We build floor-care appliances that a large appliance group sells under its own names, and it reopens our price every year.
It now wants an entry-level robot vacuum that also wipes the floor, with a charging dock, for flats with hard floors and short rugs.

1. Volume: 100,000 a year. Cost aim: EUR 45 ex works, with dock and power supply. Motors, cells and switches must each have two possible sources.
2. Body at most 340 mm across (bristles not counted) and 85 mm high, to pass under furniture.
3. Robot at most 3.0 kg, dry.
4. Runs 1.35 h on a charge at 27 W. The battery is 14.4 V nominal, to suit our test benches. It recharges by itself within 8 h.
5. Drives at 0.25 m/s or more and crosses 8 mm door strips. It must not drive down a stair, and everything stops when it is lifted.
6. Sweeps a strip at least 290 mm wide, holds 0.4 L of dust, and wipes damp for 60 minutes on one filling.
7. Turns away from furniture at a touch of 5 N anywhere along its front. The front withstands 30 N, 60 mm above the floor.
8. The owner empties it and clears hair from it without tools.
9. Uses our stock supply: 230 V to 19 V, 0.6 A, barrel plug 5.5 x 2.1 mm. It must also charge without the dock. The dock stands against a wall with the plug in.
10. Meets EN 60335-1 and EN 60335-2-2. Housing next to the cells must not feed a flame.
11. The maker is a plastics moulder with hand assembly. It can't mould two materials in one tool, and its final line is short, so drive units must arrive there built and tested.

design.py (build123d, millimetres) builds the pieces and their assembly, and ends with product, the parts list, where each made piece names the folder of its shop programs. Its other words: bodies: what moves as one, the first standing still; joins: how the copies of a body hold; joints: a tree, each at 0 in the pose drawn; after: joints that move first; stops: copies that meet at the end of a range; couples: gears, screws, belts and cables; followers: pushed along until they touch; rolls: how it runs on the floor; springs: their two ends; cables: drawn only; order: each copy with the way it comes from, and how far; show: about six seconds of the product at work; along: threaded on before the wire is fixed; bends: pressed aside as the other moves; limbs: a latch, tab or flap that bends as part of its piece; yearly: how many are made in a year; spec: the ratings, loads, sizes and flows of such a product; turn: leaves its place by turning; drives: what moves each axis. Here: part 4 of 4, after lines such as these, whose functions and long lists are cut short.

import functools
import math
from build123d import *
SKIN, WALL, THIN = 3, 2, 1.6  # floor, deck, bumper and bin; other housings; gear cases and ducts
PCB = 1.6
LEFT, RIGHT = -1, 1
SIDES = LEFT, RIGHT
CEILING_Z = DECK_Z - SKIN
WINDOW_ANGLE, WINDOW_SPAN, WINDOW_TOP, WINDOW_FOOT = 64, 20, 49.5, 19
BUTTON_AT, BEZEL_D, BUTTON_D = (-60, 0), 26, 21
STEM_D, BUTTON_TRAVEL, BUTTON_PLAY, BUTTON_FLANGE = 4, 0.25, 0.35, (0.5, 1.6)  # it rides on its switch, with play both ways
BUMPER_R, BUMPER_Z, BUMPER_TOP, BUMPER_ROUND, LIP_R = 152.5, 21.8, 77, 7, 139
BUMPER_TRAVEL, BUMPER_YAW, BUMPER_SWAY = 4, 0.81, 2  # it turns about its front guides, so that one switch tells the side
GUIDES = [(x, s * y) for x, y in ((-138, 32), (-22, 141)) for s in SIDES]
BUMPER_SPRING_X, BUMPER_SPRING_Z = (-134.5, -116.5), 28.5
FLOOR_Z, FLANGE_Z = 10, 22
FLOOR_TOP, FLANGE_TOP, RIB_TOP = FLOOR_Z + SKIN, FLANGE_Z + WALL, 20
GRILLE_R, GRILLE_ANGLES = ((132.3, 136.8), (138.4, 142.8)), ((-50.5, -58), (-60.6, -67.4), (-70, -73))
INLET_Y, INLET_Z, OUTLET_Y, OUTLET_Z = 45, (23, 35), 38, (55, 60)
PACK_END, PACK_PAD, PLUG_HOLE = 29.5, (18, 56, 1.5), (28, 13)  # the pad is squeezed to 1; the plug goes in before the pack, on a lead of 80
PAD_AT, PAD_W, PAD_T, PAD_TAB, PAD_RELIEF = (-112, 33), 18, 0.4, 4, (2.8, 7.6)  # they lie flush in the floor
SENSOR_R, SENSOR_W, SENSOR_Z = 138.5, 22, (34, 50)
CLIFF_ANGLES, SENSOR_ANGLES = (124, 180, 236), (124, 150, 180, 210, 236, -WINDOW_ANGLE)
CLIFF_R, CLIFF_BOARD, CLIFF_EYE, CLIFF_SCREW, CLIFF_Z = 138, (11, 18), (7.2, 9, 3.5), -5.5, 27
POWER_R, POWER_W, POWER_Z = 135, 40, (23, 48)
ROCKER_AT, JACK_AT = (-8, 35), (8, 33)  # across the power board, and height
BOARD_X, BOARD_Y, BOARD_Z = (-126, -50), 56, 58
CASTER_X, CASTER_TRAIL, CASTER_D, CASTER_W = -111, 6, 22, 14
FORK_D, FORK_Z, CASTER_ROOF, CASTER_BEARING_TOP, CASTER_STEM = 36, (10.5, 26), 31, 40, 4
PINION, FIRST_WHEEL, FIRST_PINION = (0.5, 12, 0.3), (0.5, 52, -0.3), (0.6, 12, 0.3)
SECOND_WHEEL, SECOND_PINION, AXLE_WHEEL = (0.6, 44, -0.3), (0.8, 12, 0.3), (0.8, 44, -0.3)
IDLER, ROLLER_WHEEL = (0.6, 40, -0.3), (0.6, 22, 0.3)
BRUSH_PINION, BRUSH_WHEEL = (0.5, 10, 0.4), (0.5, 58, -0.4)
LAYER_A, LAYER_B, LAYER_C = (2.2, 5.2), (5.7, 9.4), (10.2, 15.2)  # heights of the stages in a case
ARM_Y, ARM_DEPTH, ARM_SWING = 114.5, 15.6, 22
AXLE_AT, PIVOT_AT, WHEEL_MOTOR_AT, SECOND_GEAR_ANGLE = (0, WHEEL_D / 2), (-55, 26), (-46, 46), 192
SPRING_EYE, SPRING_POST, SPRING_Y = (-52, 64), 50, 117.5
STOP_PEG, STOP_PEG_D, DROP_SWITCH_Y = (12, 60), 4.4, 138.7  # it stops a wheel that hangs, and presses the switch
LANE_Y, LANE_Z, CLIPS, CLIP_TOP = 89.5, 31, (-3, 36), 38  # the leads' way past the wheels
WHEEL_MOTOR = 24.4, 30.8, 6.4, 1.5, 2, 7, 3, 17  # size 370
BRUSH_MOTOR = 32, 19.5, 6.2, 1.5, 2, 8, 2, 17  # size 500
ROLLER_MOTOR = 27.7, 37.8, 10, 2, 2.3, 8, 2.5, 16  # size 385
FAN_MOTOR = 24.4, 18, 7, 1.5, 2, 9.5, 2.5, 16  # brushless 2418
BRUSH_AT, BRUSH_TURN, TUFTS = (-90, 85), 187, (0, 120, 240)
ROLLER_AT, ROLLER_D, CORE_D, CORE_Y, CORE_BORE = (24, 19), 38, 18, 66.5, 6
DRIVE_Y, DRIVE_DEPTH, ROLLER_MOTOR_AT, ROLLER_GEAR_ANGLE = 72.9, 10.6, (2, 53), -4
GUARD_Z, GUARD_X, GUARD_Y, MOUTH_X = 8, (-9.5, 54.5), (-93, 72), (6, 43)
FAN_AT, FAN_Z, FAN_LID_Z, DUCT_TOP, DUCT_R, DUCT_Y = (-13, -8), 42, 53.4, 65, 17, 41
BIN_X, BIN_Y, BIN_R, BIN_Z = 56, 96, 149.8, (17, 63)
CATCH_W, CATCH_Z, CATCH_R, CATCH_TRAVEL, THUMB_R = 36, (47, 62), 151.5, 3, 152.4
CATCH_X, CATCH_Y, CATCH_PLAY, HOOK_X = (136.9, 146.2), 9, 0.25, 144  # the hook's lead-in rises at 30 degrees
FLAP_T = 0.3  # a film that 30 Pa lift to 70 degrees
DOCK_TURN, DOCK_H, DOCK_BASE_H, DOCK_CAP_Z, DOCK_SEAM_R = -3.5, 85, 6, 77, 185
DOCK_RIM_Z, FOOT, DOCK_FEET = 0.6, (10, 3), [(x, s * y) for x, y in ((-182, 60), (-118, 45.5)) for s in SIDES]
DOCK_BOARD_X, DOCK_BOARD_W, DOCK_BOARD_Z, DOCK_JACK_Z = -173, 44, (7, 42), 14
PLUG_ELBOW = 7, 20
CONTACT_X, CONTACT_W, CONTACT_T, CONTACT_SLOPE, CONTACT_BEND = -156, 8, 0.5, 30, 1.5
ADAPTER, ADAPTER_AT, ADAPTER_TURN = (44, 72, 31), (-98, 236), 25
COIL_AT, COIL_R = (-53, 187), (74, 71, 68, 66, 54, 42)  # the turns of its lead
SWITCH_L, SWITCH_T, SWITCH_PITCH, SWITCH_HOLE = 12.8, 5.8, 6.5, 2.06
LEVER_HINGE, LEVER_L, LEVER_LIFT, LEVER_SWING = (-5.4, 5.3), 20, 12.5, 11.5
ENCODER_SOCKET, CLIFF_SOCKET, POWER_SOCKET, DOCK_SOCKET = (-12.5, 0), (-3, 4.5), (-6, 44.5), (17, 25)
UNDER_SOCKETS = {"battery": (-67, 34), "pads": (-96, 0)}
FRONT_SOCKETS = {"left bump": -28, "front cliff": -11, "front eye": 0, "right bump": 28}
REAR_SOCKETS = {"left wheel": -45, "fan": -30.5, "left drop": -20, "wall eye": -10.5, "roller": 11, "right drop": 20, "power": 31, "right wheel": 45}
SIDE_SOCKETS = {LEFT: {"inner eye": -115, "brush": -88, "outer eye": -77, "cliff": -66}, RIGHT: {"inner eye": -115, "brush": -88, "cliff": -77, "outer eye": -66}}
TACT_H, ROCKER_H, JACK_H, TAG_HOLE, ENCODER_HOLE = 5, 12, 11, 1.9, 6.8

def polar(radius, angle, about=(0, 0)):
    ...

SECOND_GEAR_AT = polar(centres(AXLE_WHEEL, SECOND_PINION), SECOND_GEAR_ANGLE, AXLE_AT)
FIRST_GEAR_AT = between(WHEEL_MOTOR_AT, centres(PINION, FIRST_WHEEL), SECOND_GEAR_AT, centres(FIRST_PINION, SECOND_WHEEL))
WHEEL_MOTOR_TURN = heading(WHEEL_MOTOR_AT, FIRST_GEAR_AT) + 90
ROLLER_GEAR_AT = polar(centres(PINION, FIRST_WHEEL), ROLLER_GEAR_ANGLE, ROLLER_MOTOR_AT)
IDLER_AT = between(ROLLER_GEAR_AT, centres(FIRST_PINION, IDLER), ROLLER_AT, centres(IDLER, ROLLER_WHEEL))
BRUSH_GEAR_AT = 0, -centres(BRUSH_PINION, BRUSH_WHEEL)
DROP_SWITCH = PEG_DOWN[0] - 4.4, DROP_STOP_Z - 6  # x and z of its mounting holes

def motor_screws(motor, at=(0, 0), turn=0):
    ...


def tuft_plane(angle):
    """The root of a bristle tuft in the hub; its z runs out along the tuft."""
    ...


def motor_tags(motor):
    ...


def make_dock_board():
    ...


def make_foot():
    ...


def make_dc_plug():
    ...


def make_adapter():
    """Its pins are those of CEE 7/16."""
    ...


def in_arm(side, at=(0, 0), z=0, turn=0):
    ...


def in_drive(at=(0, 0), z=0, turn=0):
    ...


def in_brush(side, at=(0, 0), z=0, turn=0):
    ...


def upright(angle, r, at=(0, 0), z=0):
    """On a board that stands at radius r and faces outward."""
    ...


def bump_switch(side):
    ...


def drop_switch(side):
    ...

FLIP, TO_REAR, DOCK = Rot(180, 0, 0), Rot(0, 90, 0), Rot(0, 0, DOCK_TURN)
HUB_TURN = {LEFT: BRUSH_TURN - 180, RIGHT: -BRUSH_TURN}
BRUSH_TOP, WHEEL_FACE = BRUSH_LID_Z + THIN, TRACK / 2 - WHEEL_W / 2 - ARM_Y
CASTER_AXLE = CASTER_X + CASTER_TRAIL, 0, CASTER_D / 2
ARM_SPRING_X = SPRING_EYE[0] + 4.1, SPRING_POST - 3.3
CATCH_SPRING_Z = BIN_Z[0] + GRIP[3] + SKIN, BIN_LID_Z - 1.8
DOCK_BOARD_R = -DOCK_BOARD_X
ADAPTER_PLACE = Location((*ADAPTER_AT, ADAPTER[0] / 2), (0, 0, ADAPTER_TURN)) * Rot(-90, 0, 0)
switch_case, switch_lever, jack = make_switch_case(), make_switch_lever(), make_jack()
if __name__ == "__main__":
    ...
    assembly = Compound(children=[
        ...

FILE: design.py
        *[DOCK * Pos(*at, FOOT[1]) * make_foot() for at in DOCK_FEET],  # Dock foot
        DOCK * upright(180, DOCK_BOARD_R - PCB) * make_dock_board(),  # Dock board-1
        DOCK * upright(180, DOCK_BOARD_R, (0, DOCK_JACK_Z)) * jack,  # DC socket-2
        DOCK * upright(180, DOCK_BOARD_R, (0, DOCK_JACK_Z), JACK_H) * make_dc_plug(),  # Adapter plug-1
        ADAPTER_PLACE * make_adapter(),  # Adapter-1
    ])


# ---- The product
SILVER, BLACK, SMOKED, STEEL = "#b9babd paint", "#1b1b1d plastic", "#1a0f10 plastic", "zinc steel"
NAMES = {LEFT: "left", RIGHT: "right"}
X, Y, Z = [1, 0, 0], [0, 1, 0], [0, 0, 1]
UP, DOWN, FRONT, REAR, LEFTWARD = Z, [0, 0, -1], [-1, 0, 0], X, [0, -1, 0]


def made(material, finish, *names, **more):
    return {name: {"folder": name.lower().replace(" ", "_"), "material": material, "finish": finish, **more} for name in names}


def bought(what, *names, **more):
    return {name: {"bought": what, **more} for name in names}


def motor_pieces(name, motor, what, grams, tail=False):
    length = motor[5] + (motor[1] + 7 if tail else 4)
    pitch = {2: 0.4, 2.5: 0.45, 3: 0.5}[motor[6]]
    threads = [{"male": False, "d": motor[6], "pitch": pitch, "from": [*at, 0], "to": [*at, -3]} for at in motor_screws(motor)]
    return {**bought(what, name, material="steel", finish=STEEL, grams=grams, threads=threads), **bought(what, name + " shaft", material="steel", finish="steel", grams=round(motor[4] ** 2 * length * 0.0061, 1))}


def copies(name, *numbers):
    return [f"{name}-{n}" for n in numbers]


def of_side(name, side, count=1):
    """The copies on one side."""
    first = count * (side == RIGHT)
    return copies(name, *range(first + 1, first + count + 1))


def one(name, side):
    return of_side(name, side)[0]


def handed(name, side):
    return f"{NAMES[side].title()} {name}-1"


def point(place, *at):
    return [round(v, 2) for v in (place * Pos(*at)).position] if at else [round(v, 2) for v in place.position]


def way(place, *along):
    return [round(v, 3) for v in (place * Pos(*along)).position - place.position]


def hinge(name, on, at, axis, **more):
    return {"name": name, "type": "hinge", "on": on, "moves": name, "at": list(at), "axis": axis, **more}


def slide(name, on, at, axis, travel, **more):
    return {"name": name, "type": "slide", "on": on, "moves": name, "at": list(at), "axis": axis, "range": [0, travel], **more}


def mesh(follows, drive, small, large, between):
    return {"follows": follows, "drive": drive, "ratio": -large[1] / small[1], "between": between}


def put(names, source=UP, travel=70):
    return {"put": [names] if isinstance(names, str) else names, "from": source, "travel": travel}


def group(name, first, *steps):
    return {"group": name, "steps": [{"put": [first] if isinstance(first, str) else first}, *steps]}


def wheel_module(s):
    out, inward, n = [0, s, 0], [0, -s, 0], NAMES[s]
    return [
        group(f"{n} motor", [one("Wheel motor", s), one("Wheel motor shaft", s)], put(one("Encoder board", s), inward, 15), put(one("Encoder magnet", s), inward, 15)),
        group(f"{n} axle", one("Axle gear", s), put(one("Axle", s), out, 40)),
        group(f"{n} wheel", one("Wheel hub", s), put(one("Tyre", s), out, 20)),
        group(
            f"{n} module", handed("wheel case", s),
            put(of_side("Axle bush", s, 2)[0], inward, 20), put(of_side("Axle bush", s, 2)[1], out, 20),
            put(f"@{n} motor", inward, 30), put(of_side("Wheel motor screw", s, 2), out, 25), put(one("Wheel pinion", s), out, 20),
            put(of_side("Wheel gear pin", s, 2), out, 25), put(one("First gear", s), out, 25), put(one("Second gear", s), out, 25),
            put(f"@{n} axle", out, 40), put(handed("wheel lid", s), out, 15), put(of_side("Wheel lid screw", s, 4), out, 20), put(f"@{n} wheel", inward, 45),
        ),
        put(f"@{n} module"), put(one("Pivot pin", s), out, 60), put(one("Keeper screw", s), DOWN, 25), put(one("Arm spring", s), UP, 15), put(one("Spring screw", s), UP, 20),
        put(handed("wheel cover", s)), put(of_side("Cover screw", s, 2)),
    ]


def brush_unit(s):
    n = NAMES[s]
    return [
        group(f"{n} brush motor", one("Brush lid", s), put([one("Brush motor", s), one("Brush motor shaft", s)], UP, 20), put(of_side("Brush motor screw", s, 2), DOWN, 15), put(one("Brush pinion", s), DOWN, 15)),
        group(f"{n} brush unit", one("Brush case", s), put(one("Brush gear pin", s), UP, 20), put(one("Brush shaft", s), UP, 35), put(one("Brush gear", s), UP, 20), put(f"@{n} brush motor", UP, 20), put(of_side("Brush lid screw", s, 2), UP, 20)),
        put(f"@{n} brush unit"), put(of_side("Brush case screw", s, 3), UP, 50),
    ]


def side_brush(s):
    tufts = [put(name, way(in_brush(s, turn=HUB_TURN[s]) * tuft_plane(a).location, 0, 0, 1), 15) for name, a in zip(of_side("Bristle tuft", s, 3), TUFTS)]
    return [group(f"{NAMES[s]} brush", one("Brush hub", s), *tufts, put(one("Felt washer", s), UP, 10)), put(f"@{NAMES[s]} brush", DOWN, 20)]


RUN = 400
SWITCHES = [(f"{NAMES[s]} {job} switch", place(s)) for job, place in (("bump", bump_switch), ("drop", drop_switch)) for s in SIDES]
POWER = upright(WINDOW_ANGLE, POWER_R)
DOCK_PIECES = ["Dock base-1", "Dock hood-1", "Dock window-1", "Dock board-1", "DC socket-2", "Adapter plug-1", *copies("Dock screw", 1, 2), *copies("Dock contact", 1, 2), *copies("Contact screw", 1, 2), *copies("Dock foot", 1, 2, 3, 4)]

# ---- Wiring
# Supply: the pack (14.4 V, 12 to 16.8 V, 2.6 Ah) feeds the main board through its 4 A fuse and the rocker on the power board: 1.9 A at work,
#   4.8 A for the moment that all motors stall. Each pole takes two pins of its plug.
#   3.3 V, 0.2 A, is stepped down from it, or from the 19 V, for the controller and the sensors.
#   19 V, 0.6 A, comes from the adapter, over the dock's contacts and the pads (plus on the left) or through the socket on the power board, to the main board's charger:
#   a MAX1873 that gives the pack 0.51 A up to 16.8 V by itself, on the pack's side of the rocker.
# Wheels: a DRV8870 bridge each, limited to 0.85 A, which brakes by shorting; a pair and a three-core lead for the Hall switch go to the encoder board.
# Side brushes (0.5 A at stall) and roller (1.6 A at its trip): a MOSFET, a shunt and a diode each, over a pair. Fan (0.8 A): supply and PWM in one pair, return and speed signal in the other.
# Six eyes (obstacles, wall, dock beacon; five cores), three cliff sensors (two pairs), two bump and two wheel-drop switches (a pair each) go to the controller's inputs.
# Stop: the rocker cuts all drives; the button and a dropped wheel halt them.
PLUG_Z, PLUG_IN = BOARD_Z + PCB + 2.4, 3
RED, DARK, GREY = "red plastic", "black plastic", "grey plastic"


def stop(at, along=None, body="frame"):
    return body, Vector(*at), along and Vector(*along)


def on(place, at, along, body="frame"):
    return stop(point(place, *at), way(place, *along), body)


def lead(d, finish, *stops):
    """A lead through stops; where one gives no direction, the lead passes it in a smooth curve."""
    stops = [one if isinstance(one[0], str) else stop(one) for one in stops]
    through = []
    for k, (body, at, along) in enumerate(stops):
        along = along or sum(((b[1] - a[1]).normalized() for a, b in zip(stops[max(k - 1, 0):], stops[max(k, 1):k + 2])), Vector())
        through.append([body, [round(v, 1) for v in at], [round(v, 2) for v in along.normalized()]])
    return {"d": d, "finish": finish, "through": through}


def front_plug(name, off=0):
    return stop((BOARD_X[0] + PLUG_IN, FRONT_SOCKETS[name] + off, PLUG_Z), FRONT)


def rear_plug(name, off=0):
    return stop((BOARD_X[1] - PLUG_IN, REAR_SOCKETS[name] + off, PLUG_Z), REAR)


def side_plug(side, name, off=0):
    return stop((SIDE_SOCKETS[side][name] + off, side * (BOARD_Y - PLUG_IN), PLUG_Z), (0, side, 0))


def under_plug(name, x, y, height):
    return stop((UNDER_SOCKETS[name][0] + x, UNDER_SOCKETS[name][1] + y, BOARD_Z - height), DOWN)


def to_eye(angle):
    return on(upright(angle, SENSOR_R - PCB), (0, SENSOR_Z[1] - 0.5, -2.2), (0, -1, 0))


def to_cliff(angle, off):
    place, (x, y) = Rot(0, 0, angle) * Pos(CLIFF_R, 0, CLIFF_Z + PCB), CLIFF_SOCKET
    return on(place, (x - 1, y + 3.5 + off, 22), (0.1, 0, -1)), on(place, (x + 0.4, y + off, 1.5), DOWN)


def lane(side, z):
    """From the main board down past the wheel's motor, and through the clips."""
    return (-19 - z / 2, side * 58, 57 + z), (-17, side * 80, 42 + z), *[stop((x, side * LANE_Y, LANE_Z + z), REAR) for x in CLIPS]


def side_leads(s):
    name, inner, outer = NAMES[s], SENSOR_ANGLES[2 - s], SENSOR_ANGLES[2 - 2 * s]
    encoder = in_arm(s, WHEEL_MOTOR_AT, -WHEEL_MOTOR[1], WHEEL_MOTOR_TURN) * FLIP
    leads = [
        *[lead(1.8, colour, rear_plug(f"{name} wheel", k), stop((-40, s * 46 + k, 51), (0, s * 0.2, -1)), on(encoder, (ENCODER_SOCKET[0], k, PCB + 2), (0, 0, -1), f"{name} arm"))
          for k, colour in ((-1.5, RED), (1.5, GREY))],
        lead(2, GREY, side_plug(s, "inner eye"), to_eye(inner)),
        lead(2, GREY, side_plug(s, "outer eye"), (SIDE_SOCKETS[s]["outer eye"], s * 98, PLUG_Z + 1), to_eye(outer)),
        *[lead(1.4, GREY, side_plug(s, "cliff", k), (SIDE_SOCKETS[s]["cliff"] - 2.5 * (s + 1) + k, s * 92, PLUG_Z + 0.5), *to_cliff(outer, -s * k)) for k in (-0.8, 0.8)],
        lead(1.3, RED if s == LEFT else DARK, under_plug("pads", 0, s, 6), (-102, s * 17, 42), stop((PAD_AT[0], s * (PAD_AT[1] - 7.5), FLOOR_TOP + PAD_T), DOWN)),
        lead(1.2, RED if s == LEFT else DARK, on(DOCK * upright(180, DOCK_BOARD_R - PCB), (DOCK_SOCKET[0] + s, DOCK_SOCKET[1], -6), (0, 0, -1), "dock"),
             on(DOCK, (CONTACT_X - 4 - s, -2.5 * s - 25, 16), DOWN, "dock"), on(DOCK, (CONTACT_X - 4 - s, -25, 5), (0, s, -1.2), "dock"),
             *[on(DOCK, (CONTACT_X - 4, -17, 2.4), Y, "dock")] * (s == RIGHT), on(DOCK, (CONTACT_X - 4, s * (PAD_AT[1] - 3), 3), (0, s, 0), "dock")),
    ]
    for k, colour in ((-1, RED), (1, DARK)):
        tag = stop((BRUSH_AT[0], s * (BRUSH_AT[1] + k * motor_tags(BRUSH_MOTOR)[1][1]), BRUSH_TOP + BRUSH_MOTOR[1] + 3), (0, s, -0.4))
        pin = 2.54 * (k - 1)
        leads += [
            lead(1.2, colour, side_plug(s, "brush", k), *[(BRUSH_AT[0] + 3, s * 80, PLUG_Z + 1)] * (k > 0), tag),
            lead(0.9, colour, front_plug(f"{name} bump", -s * k * 0.6), stop((-131, s * (31 - 1.5 * k), 54), (0, s * 0.5, -1)), stop(point(bump_switch(s), pin, -4, SWITCH_T / 2 + 0.6 * s * -1), DOWN)),
            lead(0.9, colour, rear_plug(f"{name} drop", k * 0.6), (-30, s * 34, PLUG_Z + 2 + k / 2), *lane(s, 3.5 + k / 2), (42 + k / 2, s * 100, 38), (38.5 + k / 2, s * 116, 44), (37.5 + k / 2, s * 131, 44),
                 stop((33 + k / 2, s * (DROP_SWITCH_Y - 1 + k / 2), 30), DOWN), stop((DROP_SWITCH[0] + 8, s * (DROP_SWITCH_Y + 1.2 * k), DROP_SWITCH[1] - 2.6), FRONT),
                 stop((DROP_SWITCH[0] + pin, s * (DROP_SWITCH_Y + k), DROP_SWITCH[1] - 2.6), FRONT)),
        ]
    return leads

def coil():
    stops = []
    for turn, r in enumerate(COIL_R):
        place = Location((*COIL_AT, 0), (0, 0, ADAPTER_TURN)) * Plane.XZ.location
        for a in range(0, 360, 60):
            x, z = polar(r, -90 + a, (0, r + 2))
            stops.append(on(place, (x, z, -3.6 * (turn + a / 360)), (*polar(1, a), 0), "dock"))
    return stops


CABLES = [
    *side_leads(LEFT), *side_leads(RIGHT),
    lead(2, GREY, front_plug("front eye"), to_eye(180)),
    *[lead(1.4, GREY, front_plug("front cliff", k), *to_cliff(180, -k)) for k in (-0.8, 0.8)],
    lead(2, GREY, rear_plug("wall eye"), (-36, -22, PLUG_Z), *lane(LEFT, 0), (46, -93, 36), (49, -102, 50), stop((54, -111.5, 59), (0.45, -0.9, 0)), to_eye(-WINDOW_ANGLE)),
    *[lead(2.2, colour, rear_plug("power", 3 * k), (-33, 37 + 2 * k, PLUG_Z - 1), *lane(RIGHT, 0.3 + 1.1 * k), (48, 98.5, 37 + 1.1 * k), on(POWER, (POWER_SOCKET[0] + 2 * k, POWER_SOCKET[1], -PCB - 5.7), Z))
      for k, colour in ((-1, RED), (1, GREY))],
    *[lead(1.6, colour, rear_plug("fan", k), (-36 + k / 2, -36 + k, PLUG_Z - 0.5), (-27 + k, -47, 48), (-21 + k, -40, 28), *[(-21, -24, 22)] * (k < 0),
           stop((FAN_AT[0] - (k < 0), FAN_AT[1] - k * motor_tags(FAN_MOTOR)[1][1], FAN_Z - FAN_MOTOR[1] - 1.8), (k < 0, 1, 0))) for k, colour in ((-1, RED), (1, DARK))],
    *[lead(1.4, colour, rear_plug("roller", -k), (-24, 20 - k, PLUG_Z), (10 * k - 1, 27, 58.5), on(in_drive(ROLLER_MOTOR_AT, 0, ROLLER_GEAR_ANGLE + 90), (*motor_tags(ROLLER_MOTOR)[k > 0], -ROLLER_MOTOR[1] - 3), (0, 1, 1)))
      for k, colour in ((-1, DARK), (1, RED))],
    *[lead(1.5, colour, under_plug("battery", 2.5 * k, 0, 7), *[stop((x, 35.5 + 1.7 * k, z), along) for x, z, along in ((-56, 28, DOWN), (-66.5, 15, FRONT), (-77, 27, UP))],
           stop((-74 - 1.7 * k, PACK_END + 0.8, 44), (0, -0.6, 1)))
      for k, colour in enumerate((RED, RED, "white plastic", DARK, DARK), -2)],
    lead(3.2, "black rubber", on(DOCK * upright(180, DOCK_BOARD_R), (-PLUG_ELBOW[1], DOCK_JACK_Z, JACK_H + PLUG_ELBOW[0]), FRONT, "dock"), on(DOCK, (-198.5, 44, 13), (-0.1, 1, -0.15), "dock"),
         on(DOCK, (-196, 85, 2), (0.3, 1, 0), "dock"), stop((-160, 135, 2), None, "dock"), *coil(),
         stop((-55, 210, 2), (1, 0.5, 0), "dock"), stop((-25, 260, 2), Y, "dock"), stop((-100, 318, 2), FRONT, "dock"),
         stop((-176, 255, 10), (0, -1, 0.1), "dock"), on(ADAPTER_PLACE, (-ADAPTER[1] / 2 - 10, 0, ADAPTER[2] / 2), X, "dock")),
]

product = {
    "name": "Robot vacuum mop with charging dock",
    "yearly": 100000,
    "pieces": {
        **made("PC-ABS V0", BLACK, "Chassis", "Battery door"),
        **made("PC-ABS", SILVER, "Shell", "Bumper", "Bumper strip"),
        **made("acrylic", "#e9ecef plastic", "Top plate"),
        **made("ABS", "#4a4a48 paint", "Bezel"),
        **made("PC", "#5c5e5a plastic", "Button"),
        **made("PC", SMOKED, "Bumper window", "Side window", "Cliff lens", "Dock window"),
        **made("ABS", BLACK, "Switch panel", "Left wheel case", "Right wheel case", "Left wheel lid", "Right wheel lid", "Wheel hub", "Brush lid"),
        **made("ABS", BLACK, "Left wheel cover", "Right wheel cover", "Roller core", "Fan lid", "Dock base", "Dock hood"),
        **made("ABS", BLACK, "Cliff hood", "Eye hood"),
        **made("ABS", "#33363b plastic", "Bin", "Bin lid", "Catch cover", "Tank", "Tank lid"),
        **made("ABS", "#6b7080 plastic", "Duct", "Filter tray", "Guard"),
        **made("ABS", "#e6c060 plastic", "Catch"),
        **made("acetal (POM)", "white plastic", "First gear", "Axle gear", "Roller gear", "Brush shaft", "Bearing cap"),
        **made("PA6", "#e8e2cc plastic", "Second gear", "Idler", "Brush gear", "Drive cap", "Idle cap"),
        **made("PA6", BLACK, "Brush case", "Roller case", "Roller lid", "Brush hub", "Caster roller"),
        **made("acetal (POM)", BLACK, "Caster fork"),
        **made("PA6-GF30", BLACK, "Impeller", "Scroll"),  # the scroll carries the hot motor
        **made("rubber NR", "#55585a rubber", "Tyre"),
        **made("TPE", "#e6c060 rubber", "Blade"),
        **made("rubber NR", "#55585a rubber", "Scraper", "Flap"),
        **made("silicone", "#55585a rubber", "Tank plug"),
        **made("foam", "#3a3a3a foam", "Gasket", "Lid seal", "Duct seal", "Filter seal"),  # soft EPDM sponge, 5 kPa at 30 %: the gasket loads the catch with 9 N
        **made("foam", "#3a3a3a foam", "Foam filter", "Battery pad"),
        **made("felt", "grey felt", "Felt washer"),
        **made("fabric", "#8fa3b5 fabric", "Mop cloth"),  # microfibre
        **made("brass C360", "brass", "Wheel pinion", "Roller pinion", "Brush pinion"),
        **made("cold-heading steel C10C", "nickel", "Axle", "Caster stem"),
        **made("brass C260", "nickel", "Charging pad", set=True),
        **made("phosphor bronze", "nickel", "Dock contact", flexible=True),
        **made("stainless steel 304", "stainless steel", "Arm spring", "Bumper spring", "Catch spring"),
        **made("FR4", "green", "Main board", "Sensor board", "Cliff board", "Encoder board", "Power board", "Dock board"),
        **motor_pieces("Wheel motor", WHEEL_MOTOR, "brushed DC motor 370 with rear shaft, 12 V, 6000 rpm, 2.4 W, 1.1 A and 0.018 N m at stall", 51, True),
        **motor_pieces("Brush motor", BRUSH_MOTOR, "brushed DC motor 500, 12 V, 5600 rpm, 1.2 W, 0.5 A and 0.007 N m at stall", 45),
        **motor_pieces("Roller motor", ROLLER_MOTOR, "small brushed DC motor 385, 12 V, 9500 rpm, 7 W", 75),
        **motor_pieces("Fan motor", FAN_MOTOR, "brushless DC motor 2418 with built-in driver and speed signal, 14.4 V, 15000 rpm, 12 W", 40),
        **bought("lithium-ion battery pack, 4 x 18650 in series, 37.5 x 37.5 x 70, 14.4 V 2600 mAh, with protection board, thermistor and plug", "Battery", material="cells", finish="#2b62c4 plastic", grams=200),
        **bought("D2F-type snap switch with long hinge lever, 12.8 x 5.8, lever 20, 30 V 1 A, 0.2 N", "Microswitch", material="pbt", finish=BLACK, grams=0.5),
        **bought("D2F-type snap switch with long hinge lever, 12.8 x 5.8, lever 20, 30 V 1 A, 0.2 N", "Microswitch lever", material="stainless steel 301", finish="stainless steel", grams=0.1),
        **bought("tactile switch 6 x 6 x 5, surface mount, 1.6 N", "Tact switch", "Tact plunger", material="pa6", finish=BLACK, grams=0.15),
        **bought("rocker switch 15 x 10.5 with board pins, 1-pole, 6 A", "Rocker switch", "Rocker", material="pa66", finish=BLACK, grams=1),
        **bought("DC barrel socket 5.5 x 2.1, upright, for boards, 24 V 2.5 A", "DC socket", material="pbt", finish=BLACK, grams=1.6),
        **bought("plug-in power supply 230 V to 19 V, 0.6 A, DC plug 5.5 x 2.1", "Adapter", material="black plastic", finish=BLACK, grams=85),
        **bought("angled DC plug 5.5 x 2.1 on the power supply's lead", "Adapter plug", material="black plastic", finish=BLACK, grams=4),
        **bought("ferrite encoder magnet 13 x 2 x 2.5, 6 poles", "Encoder magnet", material="bonded ferrite", finish="#303030 plastic", grams=1.2),
        **bought("sintered bronze bush 5 x 9 x 4", "Axle bush", material="sintered bronze SINT-A50, oil-soaked", finish="bronze", grams=1.2),
        **bought("sintered bronze bush 3 x 6 x 4", "Roller bush", material="sintered bronze SINT-A50, oil-soaked", finish="bronze", grams=0.6),
        **bought("tuft of nylon bristles 0.2, 74 long", "Bristle tuft", material="nylon", finish="#101012 plastic", grams=0.5, flexible=True),
        **bought("strip brush, nylon bristles on a T-foot, 133 long", "Bristle strip", material="nylon", finish="#101012 plastic", grams=3, flexible=True),
        **bought("pleated HEPA filter in a frame, 44 x 92 x 10", "Pleated filter", material="nonwoven", finish="white", grams=9),
        **bought("hook-and-loop tape 16 x 78, 2 thick when closed", "Hook tape", "Loop tape", material="nylon", finish=BLACK, grams=0.4),
        **bought("polyester wick plug 5 x 6, 0.5 ml/min", "Wick", material="felt", finish="white", grams=0.05),
        **bought("duckbill air valve, stem 4, opens at 0.2 kPa", "Air valve", material="silicone", finish="#55585a rubber", grams=0.08),
        **bought("self-adhesive label 39 x 10", "Label", material="paper", finish="#f2ecec", grams=0.1),
        **bought("MAGNET 10x2", "Magnet"),
        **bought("FOOT 10x3", "Dock foot"),
        **bought("ISO2338 2x16", "Wheel gear pin"),
        **bought("ISO2338 2x12", "Brush gear pin", "Roller gear pin"),
        **bought("ISO2338 4x35", "Pivot pin"),
        **bought("parallel pin 3 x 28, ISO 2338 h8, stainless", "Caster pin", material="stainless steel", finish="stainless steel", grams=1.55),
        **bought("grooved pin 3 x 16, ISO 8745, grooved over half its length, stainless", "Roller pin", material="stainless steel", finish="stainless steel", grams=0.9),
        **bought("DIN6799 3.2", "Caster clip"),
        **bought("TAPPING 2.9x9.5", "Shell screw", "Spring screw", "Cover screw", "Roller case screw", "Duct screw", "Door screw", "Dock screw"),
        **bought("TAPPING 2.9x22", "Brush case screw", "Fan screw"),
        **bought("TAPPING 2.2x9.5", "Strip screw", "Wheel lid screw", "Roller lid screw", "Keeper screw", "Brush lid screw", "Fan lid screw"),
        **bought("TAPPING 2x12", "Switch screw"),
        **bought("TAPPING 2.2x6.5", "Board screw", "Cliff screw", "Contact screw"),
        **bought("ISO7045 M3x4", "Wheel motor screw"),
        **bought("ISO7045 M2.5x4", "Roller motor screw", "Fan motor screw"),
        **bought("ISO7045 M2x4", "Brush motor screw"),
    },
    "bodies": {
        "frame": ["Chassis-1"],
        **{name: parts for s, n in NAMES.items() for name, parts in {
            f"{n} arm": [handed("wheel case", s), handed("wheel lid", s), one("Wheel motor", s), one("Encoder board", s), *of_side("Wheel lid screw", s, 4),
                         *of_side("Wheel motor screw", s, 2), *of_side("Wheel gear pin", s, 2), *of_side("Axle bush", s, 2)],
            f"{n} wheel": [one(name, s) for name in ("Axle", "Axle gear", "Wheel hub", "Tyre")],
            f"{n} second gear": [one("Second gear", s)],
            f"{n} first gear": [one("First gear", s)],
            f"{n} wheel rotor": [one(name, s) for name in ("Wheel motor shaft", "Wheel pinion", "Encoder magnet")],
            f"{n} brush": [*[one(name, s) for name in ("Brush shaft", "Brush hub", "Felt washer")], *of_side("Bristle tuft", s, 3)],
            f"{n} brush gear": [one("Brush gear", s)],
            f"{n} brush rotor": [one("Brush motor shaft", s), one("Brush pinion", s)],
        }.items()},
        "roller": ["Roller gear-1", "Roller core-1", "Drive cap-1", "Idle cap-1", "Roller pin-1", *copies("Blade", 1, 2), *copies("Bristle strip", 1, 2)],
        "idler": ["Idler-1"],
        "roller first gear": ["First gear-3"],
        "roller rotor": ["Roller motor shaft-1", "Roller pinion-1"],
        "fan": ["Fan motor shaft-1", "Impeller-1"],
        "caster": ["Caster fork-1", "Caster stem-1", "Caster clip-1", "Caster pin-1"],
        "caster roller": ["Caster roller-1"],
        "bumper": ["Bumper-1", "Bumper window-1", "Bumper strip-1", *copies("Strip screw", 1, 2, 3, 4)],
        **{name: [f"Microswitch lever-{k}"] for k, (name, _) in enumerate(SWITCHES, 1)},
        "button": ["Button-1", "Tact plunger-1"],
        "rocker": ["Rocker-1"],
        "bin": ["Bin-1", "Bin lid-1", "Lid seal-1", "Catch cover-1", "Catch spring-1", "Filter tray-1", "Filter seal-1", "Foam filter-1", "Pleated filter-1", "Flap-1", *copies("Magnet", 1, 2, 3, 4),
                "Tank-1", "Tank lid-1", "Tank plug-1", "Air valve-1", *copies("Wick", 1, 2), *copies("Hook tape", 1, 2, 3), *copies("Loop tape", 1, 2, 3), "Mop cloth-1"],
        "catch": ["Catch-1"],
        "dock": [*DOCK_PIECES, "Adapter-1"],
    },
    "joins": [
        # Top plate, labels, gasket, seals, battery pad, felt washers, hook tape and feet are self-adhesive; the pads' tabs are folded over, not peened; the tyres are stretched over
        # their keys; the motors' screws are thread-locked; guard, side brushes, caster roller, bin lid, both plugs, tank and cloth come off by hand, and roller and filters after them
        ["Top plate-1", "Shell-1", "glue"], ["Label-1", "Shell-1", "glue"], ["Label-2", "Shell-1", "glue"], ["Bumper window-1", "Bumper-1", "glue"],
        *[[f"Microswitch-{k}", "Chassis-1", "glue"] for k in (3, 4)],
        *[join for k in range(1, 7) for join in ([f"Cliff lens-{k}", f"Cliff hood-{(k + 1) // 2}", "glue"], [f"Eye hood-{k}", f"Sensor board-{k}", "glue"])],
        *[join for s in SIDES for join in (
            [one("Charging pad", s), "Chassis-1", "stake"],
            *[[name, handed("wheel case", s), "press"] for name in of_side("Axle bush", s, 2)],
            [one("Wheel pinion", s), one("Wheel motor shaft", s), "press"], [one("Encoder magnet", s), one("Wheel motor shaft", s), "glue"],
            [one("Encoder board", s), one("Wheel motor", s), "solder"], [one("Tyre", s), one("Wheel hub", s), "press"],
            [one("Axle gear", s), one("Axle", s), "press"], [one("Wheel hub", s), one("Axle", s), "press"],
            [one("Brush pinion", s), one("Brush motor shaft", s), "press"],
            [one("Brush hub", s), one("Brush shaft", s), "snap"], [one("Felt washer", s), one("Brush hub", s), "glue"],
            *[[name, one("Brush hub", s), "glue"] for name in of_side("Bristle tuft", s, 3)],
        )],
        ["Caster stem-1", "Caster fork-1", "press"], ["Caster pin-1", "Caster fork-1", "snap"], ["Caster clip-1", "Caster stem-1", "snap"],
        ["Roller pinion-1", "Roller motor shaft-1", "press"], ["Drive cap-1", "Roller core-1", "press"], ["Idle cap-1", "Roller core-1", "press"],
        ["Roller pin-1", "Idle cap-1", "press"], ["Roller bush-1", "Bearing cap-1", "press"], ["Guard-1", "Chassis-1", "snap"], ["Scraper-1", "Guard-1", "glue"],
        ["Battery pad-1", "Battery door-1", "glue"], ["Impeller-1", "Fan motor shaft-1", "press"], ["Gasket-1", "Chassis-1", "glue"], ["Duct seal-1", "Chassis-1", "glue"],
        ["Bin lid-1", "Bin-1", "snap"], ["Lid seal-1", "Bin lid-1", "glue"], ["Filter seal-1", "Filter tray-1", "glue"], ["Catch cover-1", "Bin-1", "weld"], ["Flap-1", "Bin-1", "glue"],
        ["Magnet-1", "Bin-1", "glue"], ["Magnet-2", "Bin-1", "glue"], ["Magnet-3", "Tank lid-1", "glue"], ["Magnet-4", "Tank lid-1", "glue"],
        ["Magnet-1", "Magnet-3", "magnet"], ["Magnet-2", "Magnet-4", "magnet"], ["Tank lid-1", "Tank-1", "weld"], ["Tank plug-1", "Tank lid-1", "press"],
        ["Air valve-1", "Tank lid-1", "press"], ["Wick-1", "Tank-1", "press"], ["Wick-2", "Tank-1", "press"],
        *[join for k in (1, 2, 3) for join in ([f"Hook tape-{k}", "Tank-1", "glue"], [f"Loop tape-{k}", "Mop cloth-1", "sew"])],
        ["Tact switch-1", "Main board-1", "solder"], ["Rocker switch-1", "Power board-1", "solder"], ["DC socket-1", "Power board-1", "solder"],
        ["DC socket-2", "Dock board-1", "solder"], ["Dock window-1", "Dock hood-1", "glue"], ["Adapter plug-1", "DC socket-2", "press"],
        *[[name, "Dock base-1", "glue"] for name in copies("Dock foot", 1, 2, 3, 4)],
    ],
    "joints": [
        *[joint for s, n in NAMES.items() for joint in (
            hinge(f"{n} arm", "frame", point(in_arm(s, PIVOT_AT, -5)), Y, range=[0, ARM_SWING], lifted=True),
            hinge(f"{n} wheel", f"{n} arm", point(in_arm(s, AXLE_AT)), Y),
            hinge(f"{n} second gear", f"{n} arm", point(in_arm(s, SECOND_GEAR_AT, LAYER_C[0])), Y),
            hinge(f"{n} first gear", f"{n} arm", point(in_arm(s, FIRST_GEAR_AT, LAYER_B[0])), Y),
            hinge(f"{n} wheel rotor", f"{n} arm", point(in_arm(s, WHEEL_MOTOR_AT)), Y),
            hinge(f"{n} brush", "frame", point(in_brush(s, z=FLANGE_Z)), [0, 0, s]),
            hinge(f"{n} brush gear", "frame", point(in_brush(s, BRUSH_GEAR_AT, 30)), [0, 0, s]),
            hinge(f"{n} brush rotor", "frame", point(in_brush(s, z=BRUSH_TOP)), [0, 0, s]),
        )],
        hinge("roller", "frame", point(in_drive(ROLLER_AT)), LEFTWARD),  # its underside sweeps rearward, up the ramp
        hinge("idler", "frame", point(in_drive(IDLER_AT, LAYER_B[1])), LEFTWARD),
        hinge("roller first gear", "frame", point(in_drive(ROLLER_GEAR_AT, LAYER_B[0])), LEFTWARD),
        hinge("roller rotor", "frame", point(in_drive(ROLLER_MOTOR_AT)), LEFTWARD),
        hinge("fan", "frame", (*FAN_AT, FAN_Z), DOWN),
        hinge("caster", "frame", (CASTER_X, 0, CASTER_ROOF + 4), Z),
        hinge("caster roller", "caster", CASTER_AXLE, Y),
        # The slots of its side guides stop its swing, which is widest at half its travel and nothing at either end
        {"name": "bumper", "type": "turn-slide", "on": "frame", "moves": "bumper", "at": [GUIDES[0][0], 0, FLANGE_TOP], "axis": X, "about": Z,
         "range": {"slide": [0, BUMPER_TRAVEL], "turn": [-BUMPER_YAW, BUMPER_YAW]}, "after": {"bumper.slide": BUMPER_TRAVEL / 2}},
        *[hinge(name, "frame", point(place, *LEVER_HINGE, SWITCH_T / 2), way(place, 0, 0, -1), range=[0, LEVER_SWING]) for name, place in SWITCHES],
        {**slide("button", "frame", (*BUTTON_AT, CEILING_Z), DOWN, BUTTON_TRAVEL), "range": [-BUTTON_PLAY, BUTTON_TRAVEL]},
        hinge("rocker", "frame", point(POWER, *ROCKER_AT, ROCKER_H - 0.75), way(POWER, 1, 0, 0), range=[0, 22], holds_by=["Rocker-1", "Rocker switch-1"]),
        slide("bin", "frame", (BIN_X + 25, 0, BIN_Z[0]), X, 100, comes_out=True, after={"catch": CATCH_TRAVEL}),
        slide("catch", "bin", (sum(CATCH_X) / 2, 0, CATCH_Z[0] + 5), DOWN, CATCH_TRAVEL),
        slide("dock", "frame", (PAD_AT[0], 0, DOCK_BASE_H), FRONT, RUN, loose=True),
    ],
    "couples": [
        *[couple for s, n in NAMES.items() for couple in (
            mesh(f"{n} second gear", f"{n} wheel", SECOND_PINION, AXLE_WHEEL, [one("Second gear", s), one("Axle gear", s)]),
            mesh(f"{n} first gear", f"{n} second gear", FIRST_PINION, SECOND_WHEEL, [one("First gear", s), one("Second gear", s)]),
            mesh(f"{n} wheel rotor", f"{n} first gear", PINION, FIRST_WHEEL, [one("Wheel pinion", s), one("First gear", s)]),
            mesh(f"{n} brush gear", f"{n} brush", BRUSH_PINION, BRUSH_WHEEL, [one("Brush gear", s), one("Brush shaft", s)]),
            mesh(f"{n} brush rotor", f"{n} brush gear", BRUSH_PINION, BRUSH_WHEEL, [one("Brush pinion", s), one("Brush gear", s)]),
        )],
        mesh("idler", "roller", IDLER, ROLLER_WHEEL, ["Idler-1", "Roller gear-1"]),
        mesh("roller first gear", "idler", FIRST_PINION, IDLER, ["First gear-3", "Idler-1"]),
        mesh("roller rotor", "roller first gear", PINION, FIRST_WHEEL, ["Roller pinion-1", "First gear-3"]),
    ],
    "followers": [{"joint": name, "between": [f"Microswitch lever-{k}", by], "toward": -1}
                  for k, ((name, _), by) in enumerate(zip(SWITCHES, ("Bumper-1", "Bumper-1", handed("wheel lid", LEFT), handed("wheel lid", RIGHT))), 1)],
    "stops": [
        *[{"joint": f"{n} arm", "at": at, "between": [handed(name, s), other]} for s, n in NAMES.items() for at, name, other in ((0, "wheel case", "Shell-1"), (ARM_SWING, "wheel lid", "Chassis-1"))],
        *[{"joint": "bumper.slide", "at": at, "between": ["Bumper-1", "Chassis-1"]} for at in (0, BUMPER_TRAVEL)],
        {"joint": "button", "at": -BUTTON_PLAY, "between": ["Button-1", "Bezel-1"]}, {"joint": "button", "at": BUTTON_TRAVEL, "between": ["Tact plunger-1", "Tact switch-1"]},
        {"joint": "catch", "at": 0, "between": ["Catch-1", "Catch cover-1"]}, {"joint": "catch", "at": CATCH_TRAVEL, "between": ["Catch-1", "Bin-1"]},
    ],
    "springs": [
        *[{"copy": one("Arm spring", s), "from": [f"{n} arm", [ARM_SPRING_X[0], s * SPRING_Y, SPRING_EYE[1]]], "to": ["frame", [ARM_SPRING_X[1], s * SPRING_Y, SPRING_EYE[1]]]} for s, n in NAMES.items()],
        *[{"copy": f"Bumper spring-{k}", "from": ["bumper", [BUMPER_SPRING_X[0], y, BUMPER_SPRING_Z]], "to": ["frame", [BUMPER_SPRING_X[1], y, BUMPER_SPRING_Z]]} for k, (_, y) in enumerate(GUIDES[:2], 1)],
        {"copy": "Catch spring-1", "from": ["bin", [sum(CATCH_X) / 2, 0, CATCH_SPRING_Z[0]]], "to": ["catch", [sum(CATCH_X) / 2, 0, CATCH_SPRING_Z[1]]]},
    ],
    "bends": [[one("Dock contact", s), other] for s in SIDES for other in (one("Charging pad", s), "Chassis-1")],
    "limbs": [{"name": "flap", "of": "Flap-1", "box": [[-INLET_Y - 2, 0, -1], [INLET_Y + 2, INLET_Z[1] + 0.5, 2]], "at": [BIN_X + SKIN + 0.3 + FLAP_T / 2, 0, INLET_Z[1] + 0.5], "axis": [0, -1, 0], "range": [0, 70]}],
    "rolls": {"along": FRONT, "wheels": [["left wheel", "Tyre-1"], ["right wheel", "Tyre-2"], ["caster roller", "Caster roller-1"]]},
    "drives": [
        # Wheels: 0.0035 N m rated and 0.014 at the driver's limit, x 58.3 x 0.73. Brushes: 0.0012 and 0.007, x 33.6 x 0.8. Roller: 0.008 and 0.025, x 7.9 x 0.75.
        *[{"joint": f"{n} wheel", "by": [one("Wheel motor", s), one("Wheel motor shaft", s)], "rated": 0.15, "peak": 0.6, "speed": 528} for s, n in NAMES.items()],
        *[{"joint": f"{n} brush", "by": [one("Brush motor", s), one("Brush motor shaft", s)], "rated": 0.03, "peak": 0.18, "speed": 900} for s, n in NAMES.items()],
        {"joint": "roller", "by": ["Roller motor-1", "Roller motor shaft-1"], "rated": 0.047, "peak": 0.15, "speed": 6200},
        {"joint": "fan", "by": ["Fan motor-1", "Fan motor shaft-1"], "rated": 0.005, "peak": 0.012, "speed": 90000},
    ],
    "order": [
        {"put": ["Chassis-1"]},
        put(copies("Charging pad", 1, 2), DOWN, 15), put("Gasket-1", REAR, 70), {"put": ["Duct seal-1"], "path": [[-2, 0, 0], [0, 0, 30]]},
        group("caster roller", "Caster roller-1", put("Caster pin-1", Y, 30)),
        group("caster", "Caster fork-1", put("Caster stem-1", UP, 15), put("@caster roller", DOWN, 25)),
        put("@caster", DOWN, 45), {"put": ["Caster clip-1"], "path": [[-7, 0, 0], [0, 0, 40]]},
        *[group(f"cliff eye {k}", f"Cliff hood-{k}", put(copies("Cliff lens", 2 * k - 1, 2 * k), UP, 10)) for k in (1, 2, 3)],
        *[put(f"@cliff eye {k}") for k in (1, 2, 3)], put(copies("Cliff board", 1, 2, 3)), put(copies("Cliff screw", 1, 2, 3)),
        *[put([f"Microswitch-{k}", f"Microswitch lever-{k}"]) for k in (1, 2, 3, 4)], put(copies("Switch screw", 1, 2)),
        *wheel_module(LEFT), *wheel_module(RIGHT), *brush_unit(LEFT), *brush_unit(RIGHT),
        group(
            "roller drive", "Roller case-1", put(["Roller motor-1", "Roller motor shaft-1"], LEFTWARD, 20), put(copies("Roller motor screw", 1, 2), Y, 20), put("Roller pinion-1", Y, 20),
            put(copies("Roller gear pin", 1, 2), Y, 20), put("First gear-3", Y, 20), put("Idler-1", Y, 20), put("Roller gear-1", Y, 20), put("Roller lid-1", Y, 10), put(copies("Roller lid screw", 1, 2, 3), Y, 15),
        ),
        put("@roller drive"), put(copies("Roller case screw", 1, 2)),
        group("fan", "Scroll-1", put(["Fan motor-1", "Fan motor shaft-1"], DOWN, 20), put(copies("Fan motor screw", 1, 2), UP, 20), put("Impeller-1", UP, 20), put("Fan lid-1", UP, 20), put(copies("Fan lid screw", 1, 2), UP, 20)),
        put("@fan"), put("Duct-1"), put(copies("Fan screw", 1, 2) + copies("Duct screw", 1, 2)),
        *[group(f"eye {k}", f"Sensor board-{k}", put(f"Eye hood-{k}", way(upright(a, 0), 0, 0, 1), 10)) for k, a in enumerate(SENSOR_ANGLES, 1)],
        *[put(f"@eye {k}") for k in range(1, 7)], put(copies("Bumper spring", 1, 2)), put("Side window-1"),
        group("power", "Power board-1", put(["Rocker switch-1", "Rocker-1"], way(POWER, 0, 0, 1), 10), put("DC socket-1", way(POWER, 0, 0, 1), 10), put("Switch panel-1", way(POWER, 0, 0, 1), 12)),
        put("@power"),
        group("board", "Main board-1", put(["Tact switch-1", "Tact plunger-1"], UP, 10)), put("@board"), put(copies("Board screw", 1, 2, 3, 4)),
        group("filter", "Filter tray-1", put("Filter seal-1", UP, 25), put("Foam filter-1", UP, 25), put("Pleated filter-1", UP, 25)),
        group("bin lid", "Bin lid-1", put("Lid seal-1", DOWN, 25)),
        group("mop", "Mop cloth-1", *[put([f"Loop tape-{k}", f"Hook tape-{k}"], UP, 10) for k in (1, 2, 3)]),
        group(
            "tank", "Tank-1", put(copies("Wick", 1, 2), DOWN, 10), put("Tank lid-1", UP, 10), put(copies("Magnet", 3, 4), UP, 10),
            put(["Tank plug-1", "Air valve-1"], UP, 10), put("@mop", DOWN, 10),
        ),
        group(
            "bin", "Bin-1", put(copies("Magnet", 1, 2), DOWN, 10), put("Flap-1", UP, 45), put("Catch spring-1", UP, 50), put("Catch-1", UP, 25),
            put("Catch cover-1", UP, 10), put("@filter", UP, 30), put("@bin lid", UP, 25), {"put": ["@tank"], "path": [[-7, 0, 0], [0, 0, -25]]},
        ),
        put("@bin", REAR, 100),
        put("Shell-1"), put(copies("Shell screw", 1, 2, 3, 4, 5, 6), DOWN), put("Button-1", UP, 20), put("Bezel-1", UP, 10), put("Top plate-1", UP, 10), put(copies("Label", 1, 2), UP, 10),
        group("bumper", "Bumper-1", put("Bumper window-1", FRONT, 150)),
        {"put": ["@bumper"], "path": [[0, 0, 2.6], [-160, 0, 0]]}, put("Bumper strip-1", DOWN, 25), put(copies("Strip screw", 1, 2, 3, 4), DOWN, 25),
        group("door", "Battery door-1", put("Battery pad-1", UP, 10)), put("Battery-1", DOWN, 55), put("@door", DOWN, 15), put(copies("Door screw", 1, 2), DOWN, 20),
        group("bearing cap", "Bearing cap-1", put("Roller bush-1", Y, 10)),
        group(
            "roller", "Roller core-1", put(copies("Blade", 1, 2) + copies("Bristle strip", 1, 2), Y, 140), put("Drive cap-1", Y, 15),
            put("Idle cap-1", LEFTWARD, 15), put("Roller pin-1", LEFTWARD, 20), put("@bearing cap", LEFTWARD, 10),
        ),
        {"put": ["@roller"], "path": [[0, -5.3, 0], [0, 0, -45]]},
        group("guard", "Guard-1", put("Scraper-1", DOWN, 10)), put("@guard", DOWN, 30),
        *side_brush(LEFT), *side_brush(RIGHT),
        group("dock board", "Dock board-1", put("DC socket-2", way(DOCK, -1, 0, 0), 10)),
        group("dock hood", "Dock hood-1", put("Dock window-1", DOWN, 80)),
        group(
            "dock", "Dock base-1", put(copies("Dock contact", 1, 2), DOWN, 15), put(copies("Contact screw", 1, 2), DOWN, 15), put("@dock board", UP, 25),
            put("@dock hood", UP, 85), put(copies("Dock screw", 1, 2), DOWN), put(copies("Dock foot", 1, 2, 3, 4), DOWN, 10), put("Adapter plug-1", way(DOCK, -1, 0, 0), 15),
        ),
        put("@dock", FRONT, 80), put("Adapter-1", UP, 10),
    ],
    "show": [
        {"move": {"button": BUTTON_TRAVEL}, "seconds": 0.3},
        {"move": {"button": 0}, "light": True, "seconds": 0.2},
        {"move": {"roll": -RUN, "dock": RUN}, "seconds": 1.6},
        {"move": {"caster": 180, "left brush": 240, "right brush": 240, "roller": 1800, "fan": 18000}, "seconds": 0.5},
        {"move": {"roll": -120, "dock": 120, "left brush": 1680, "right brush": 1680, "roller": 11700, "fan": 160000}, "seconds": 1.6, "steady": True},
        {"move": {"bumper.slide": BUMPER_TRAVEL}, "seconds": 0.2},
        {"move": {"bumper.slide": 0, "caster": 360, "left brush": 1800, "right brush": 1800}, "seconds": 0.4},
        {"move": {"roll": 0, "dock": 0}, "seconds": 1.2},
    ],
    "cables": CABLES,
    "spec": {
        "grams": 2600 + 210,
        "volts": 14.4, "watts": 27, "run_hours": 1.35,
        "flows": [{"of": "air", "in": [MOUTH_X[1] - 4, 0, GUARD_Z + 2], "out": [*polar(sum(GRILLE_R[0]) / 2, sum(GRILLE_ANGLES[0]) / 2), FLOOR_Z + 1.5], "open": {"flap": 70}, "bore": 2}],
        "loads": [{"on": "Bumper-1", "newtons": 30, "way": REAR, "at": [-BUMPER_R, 0, 60]}],
    },
}
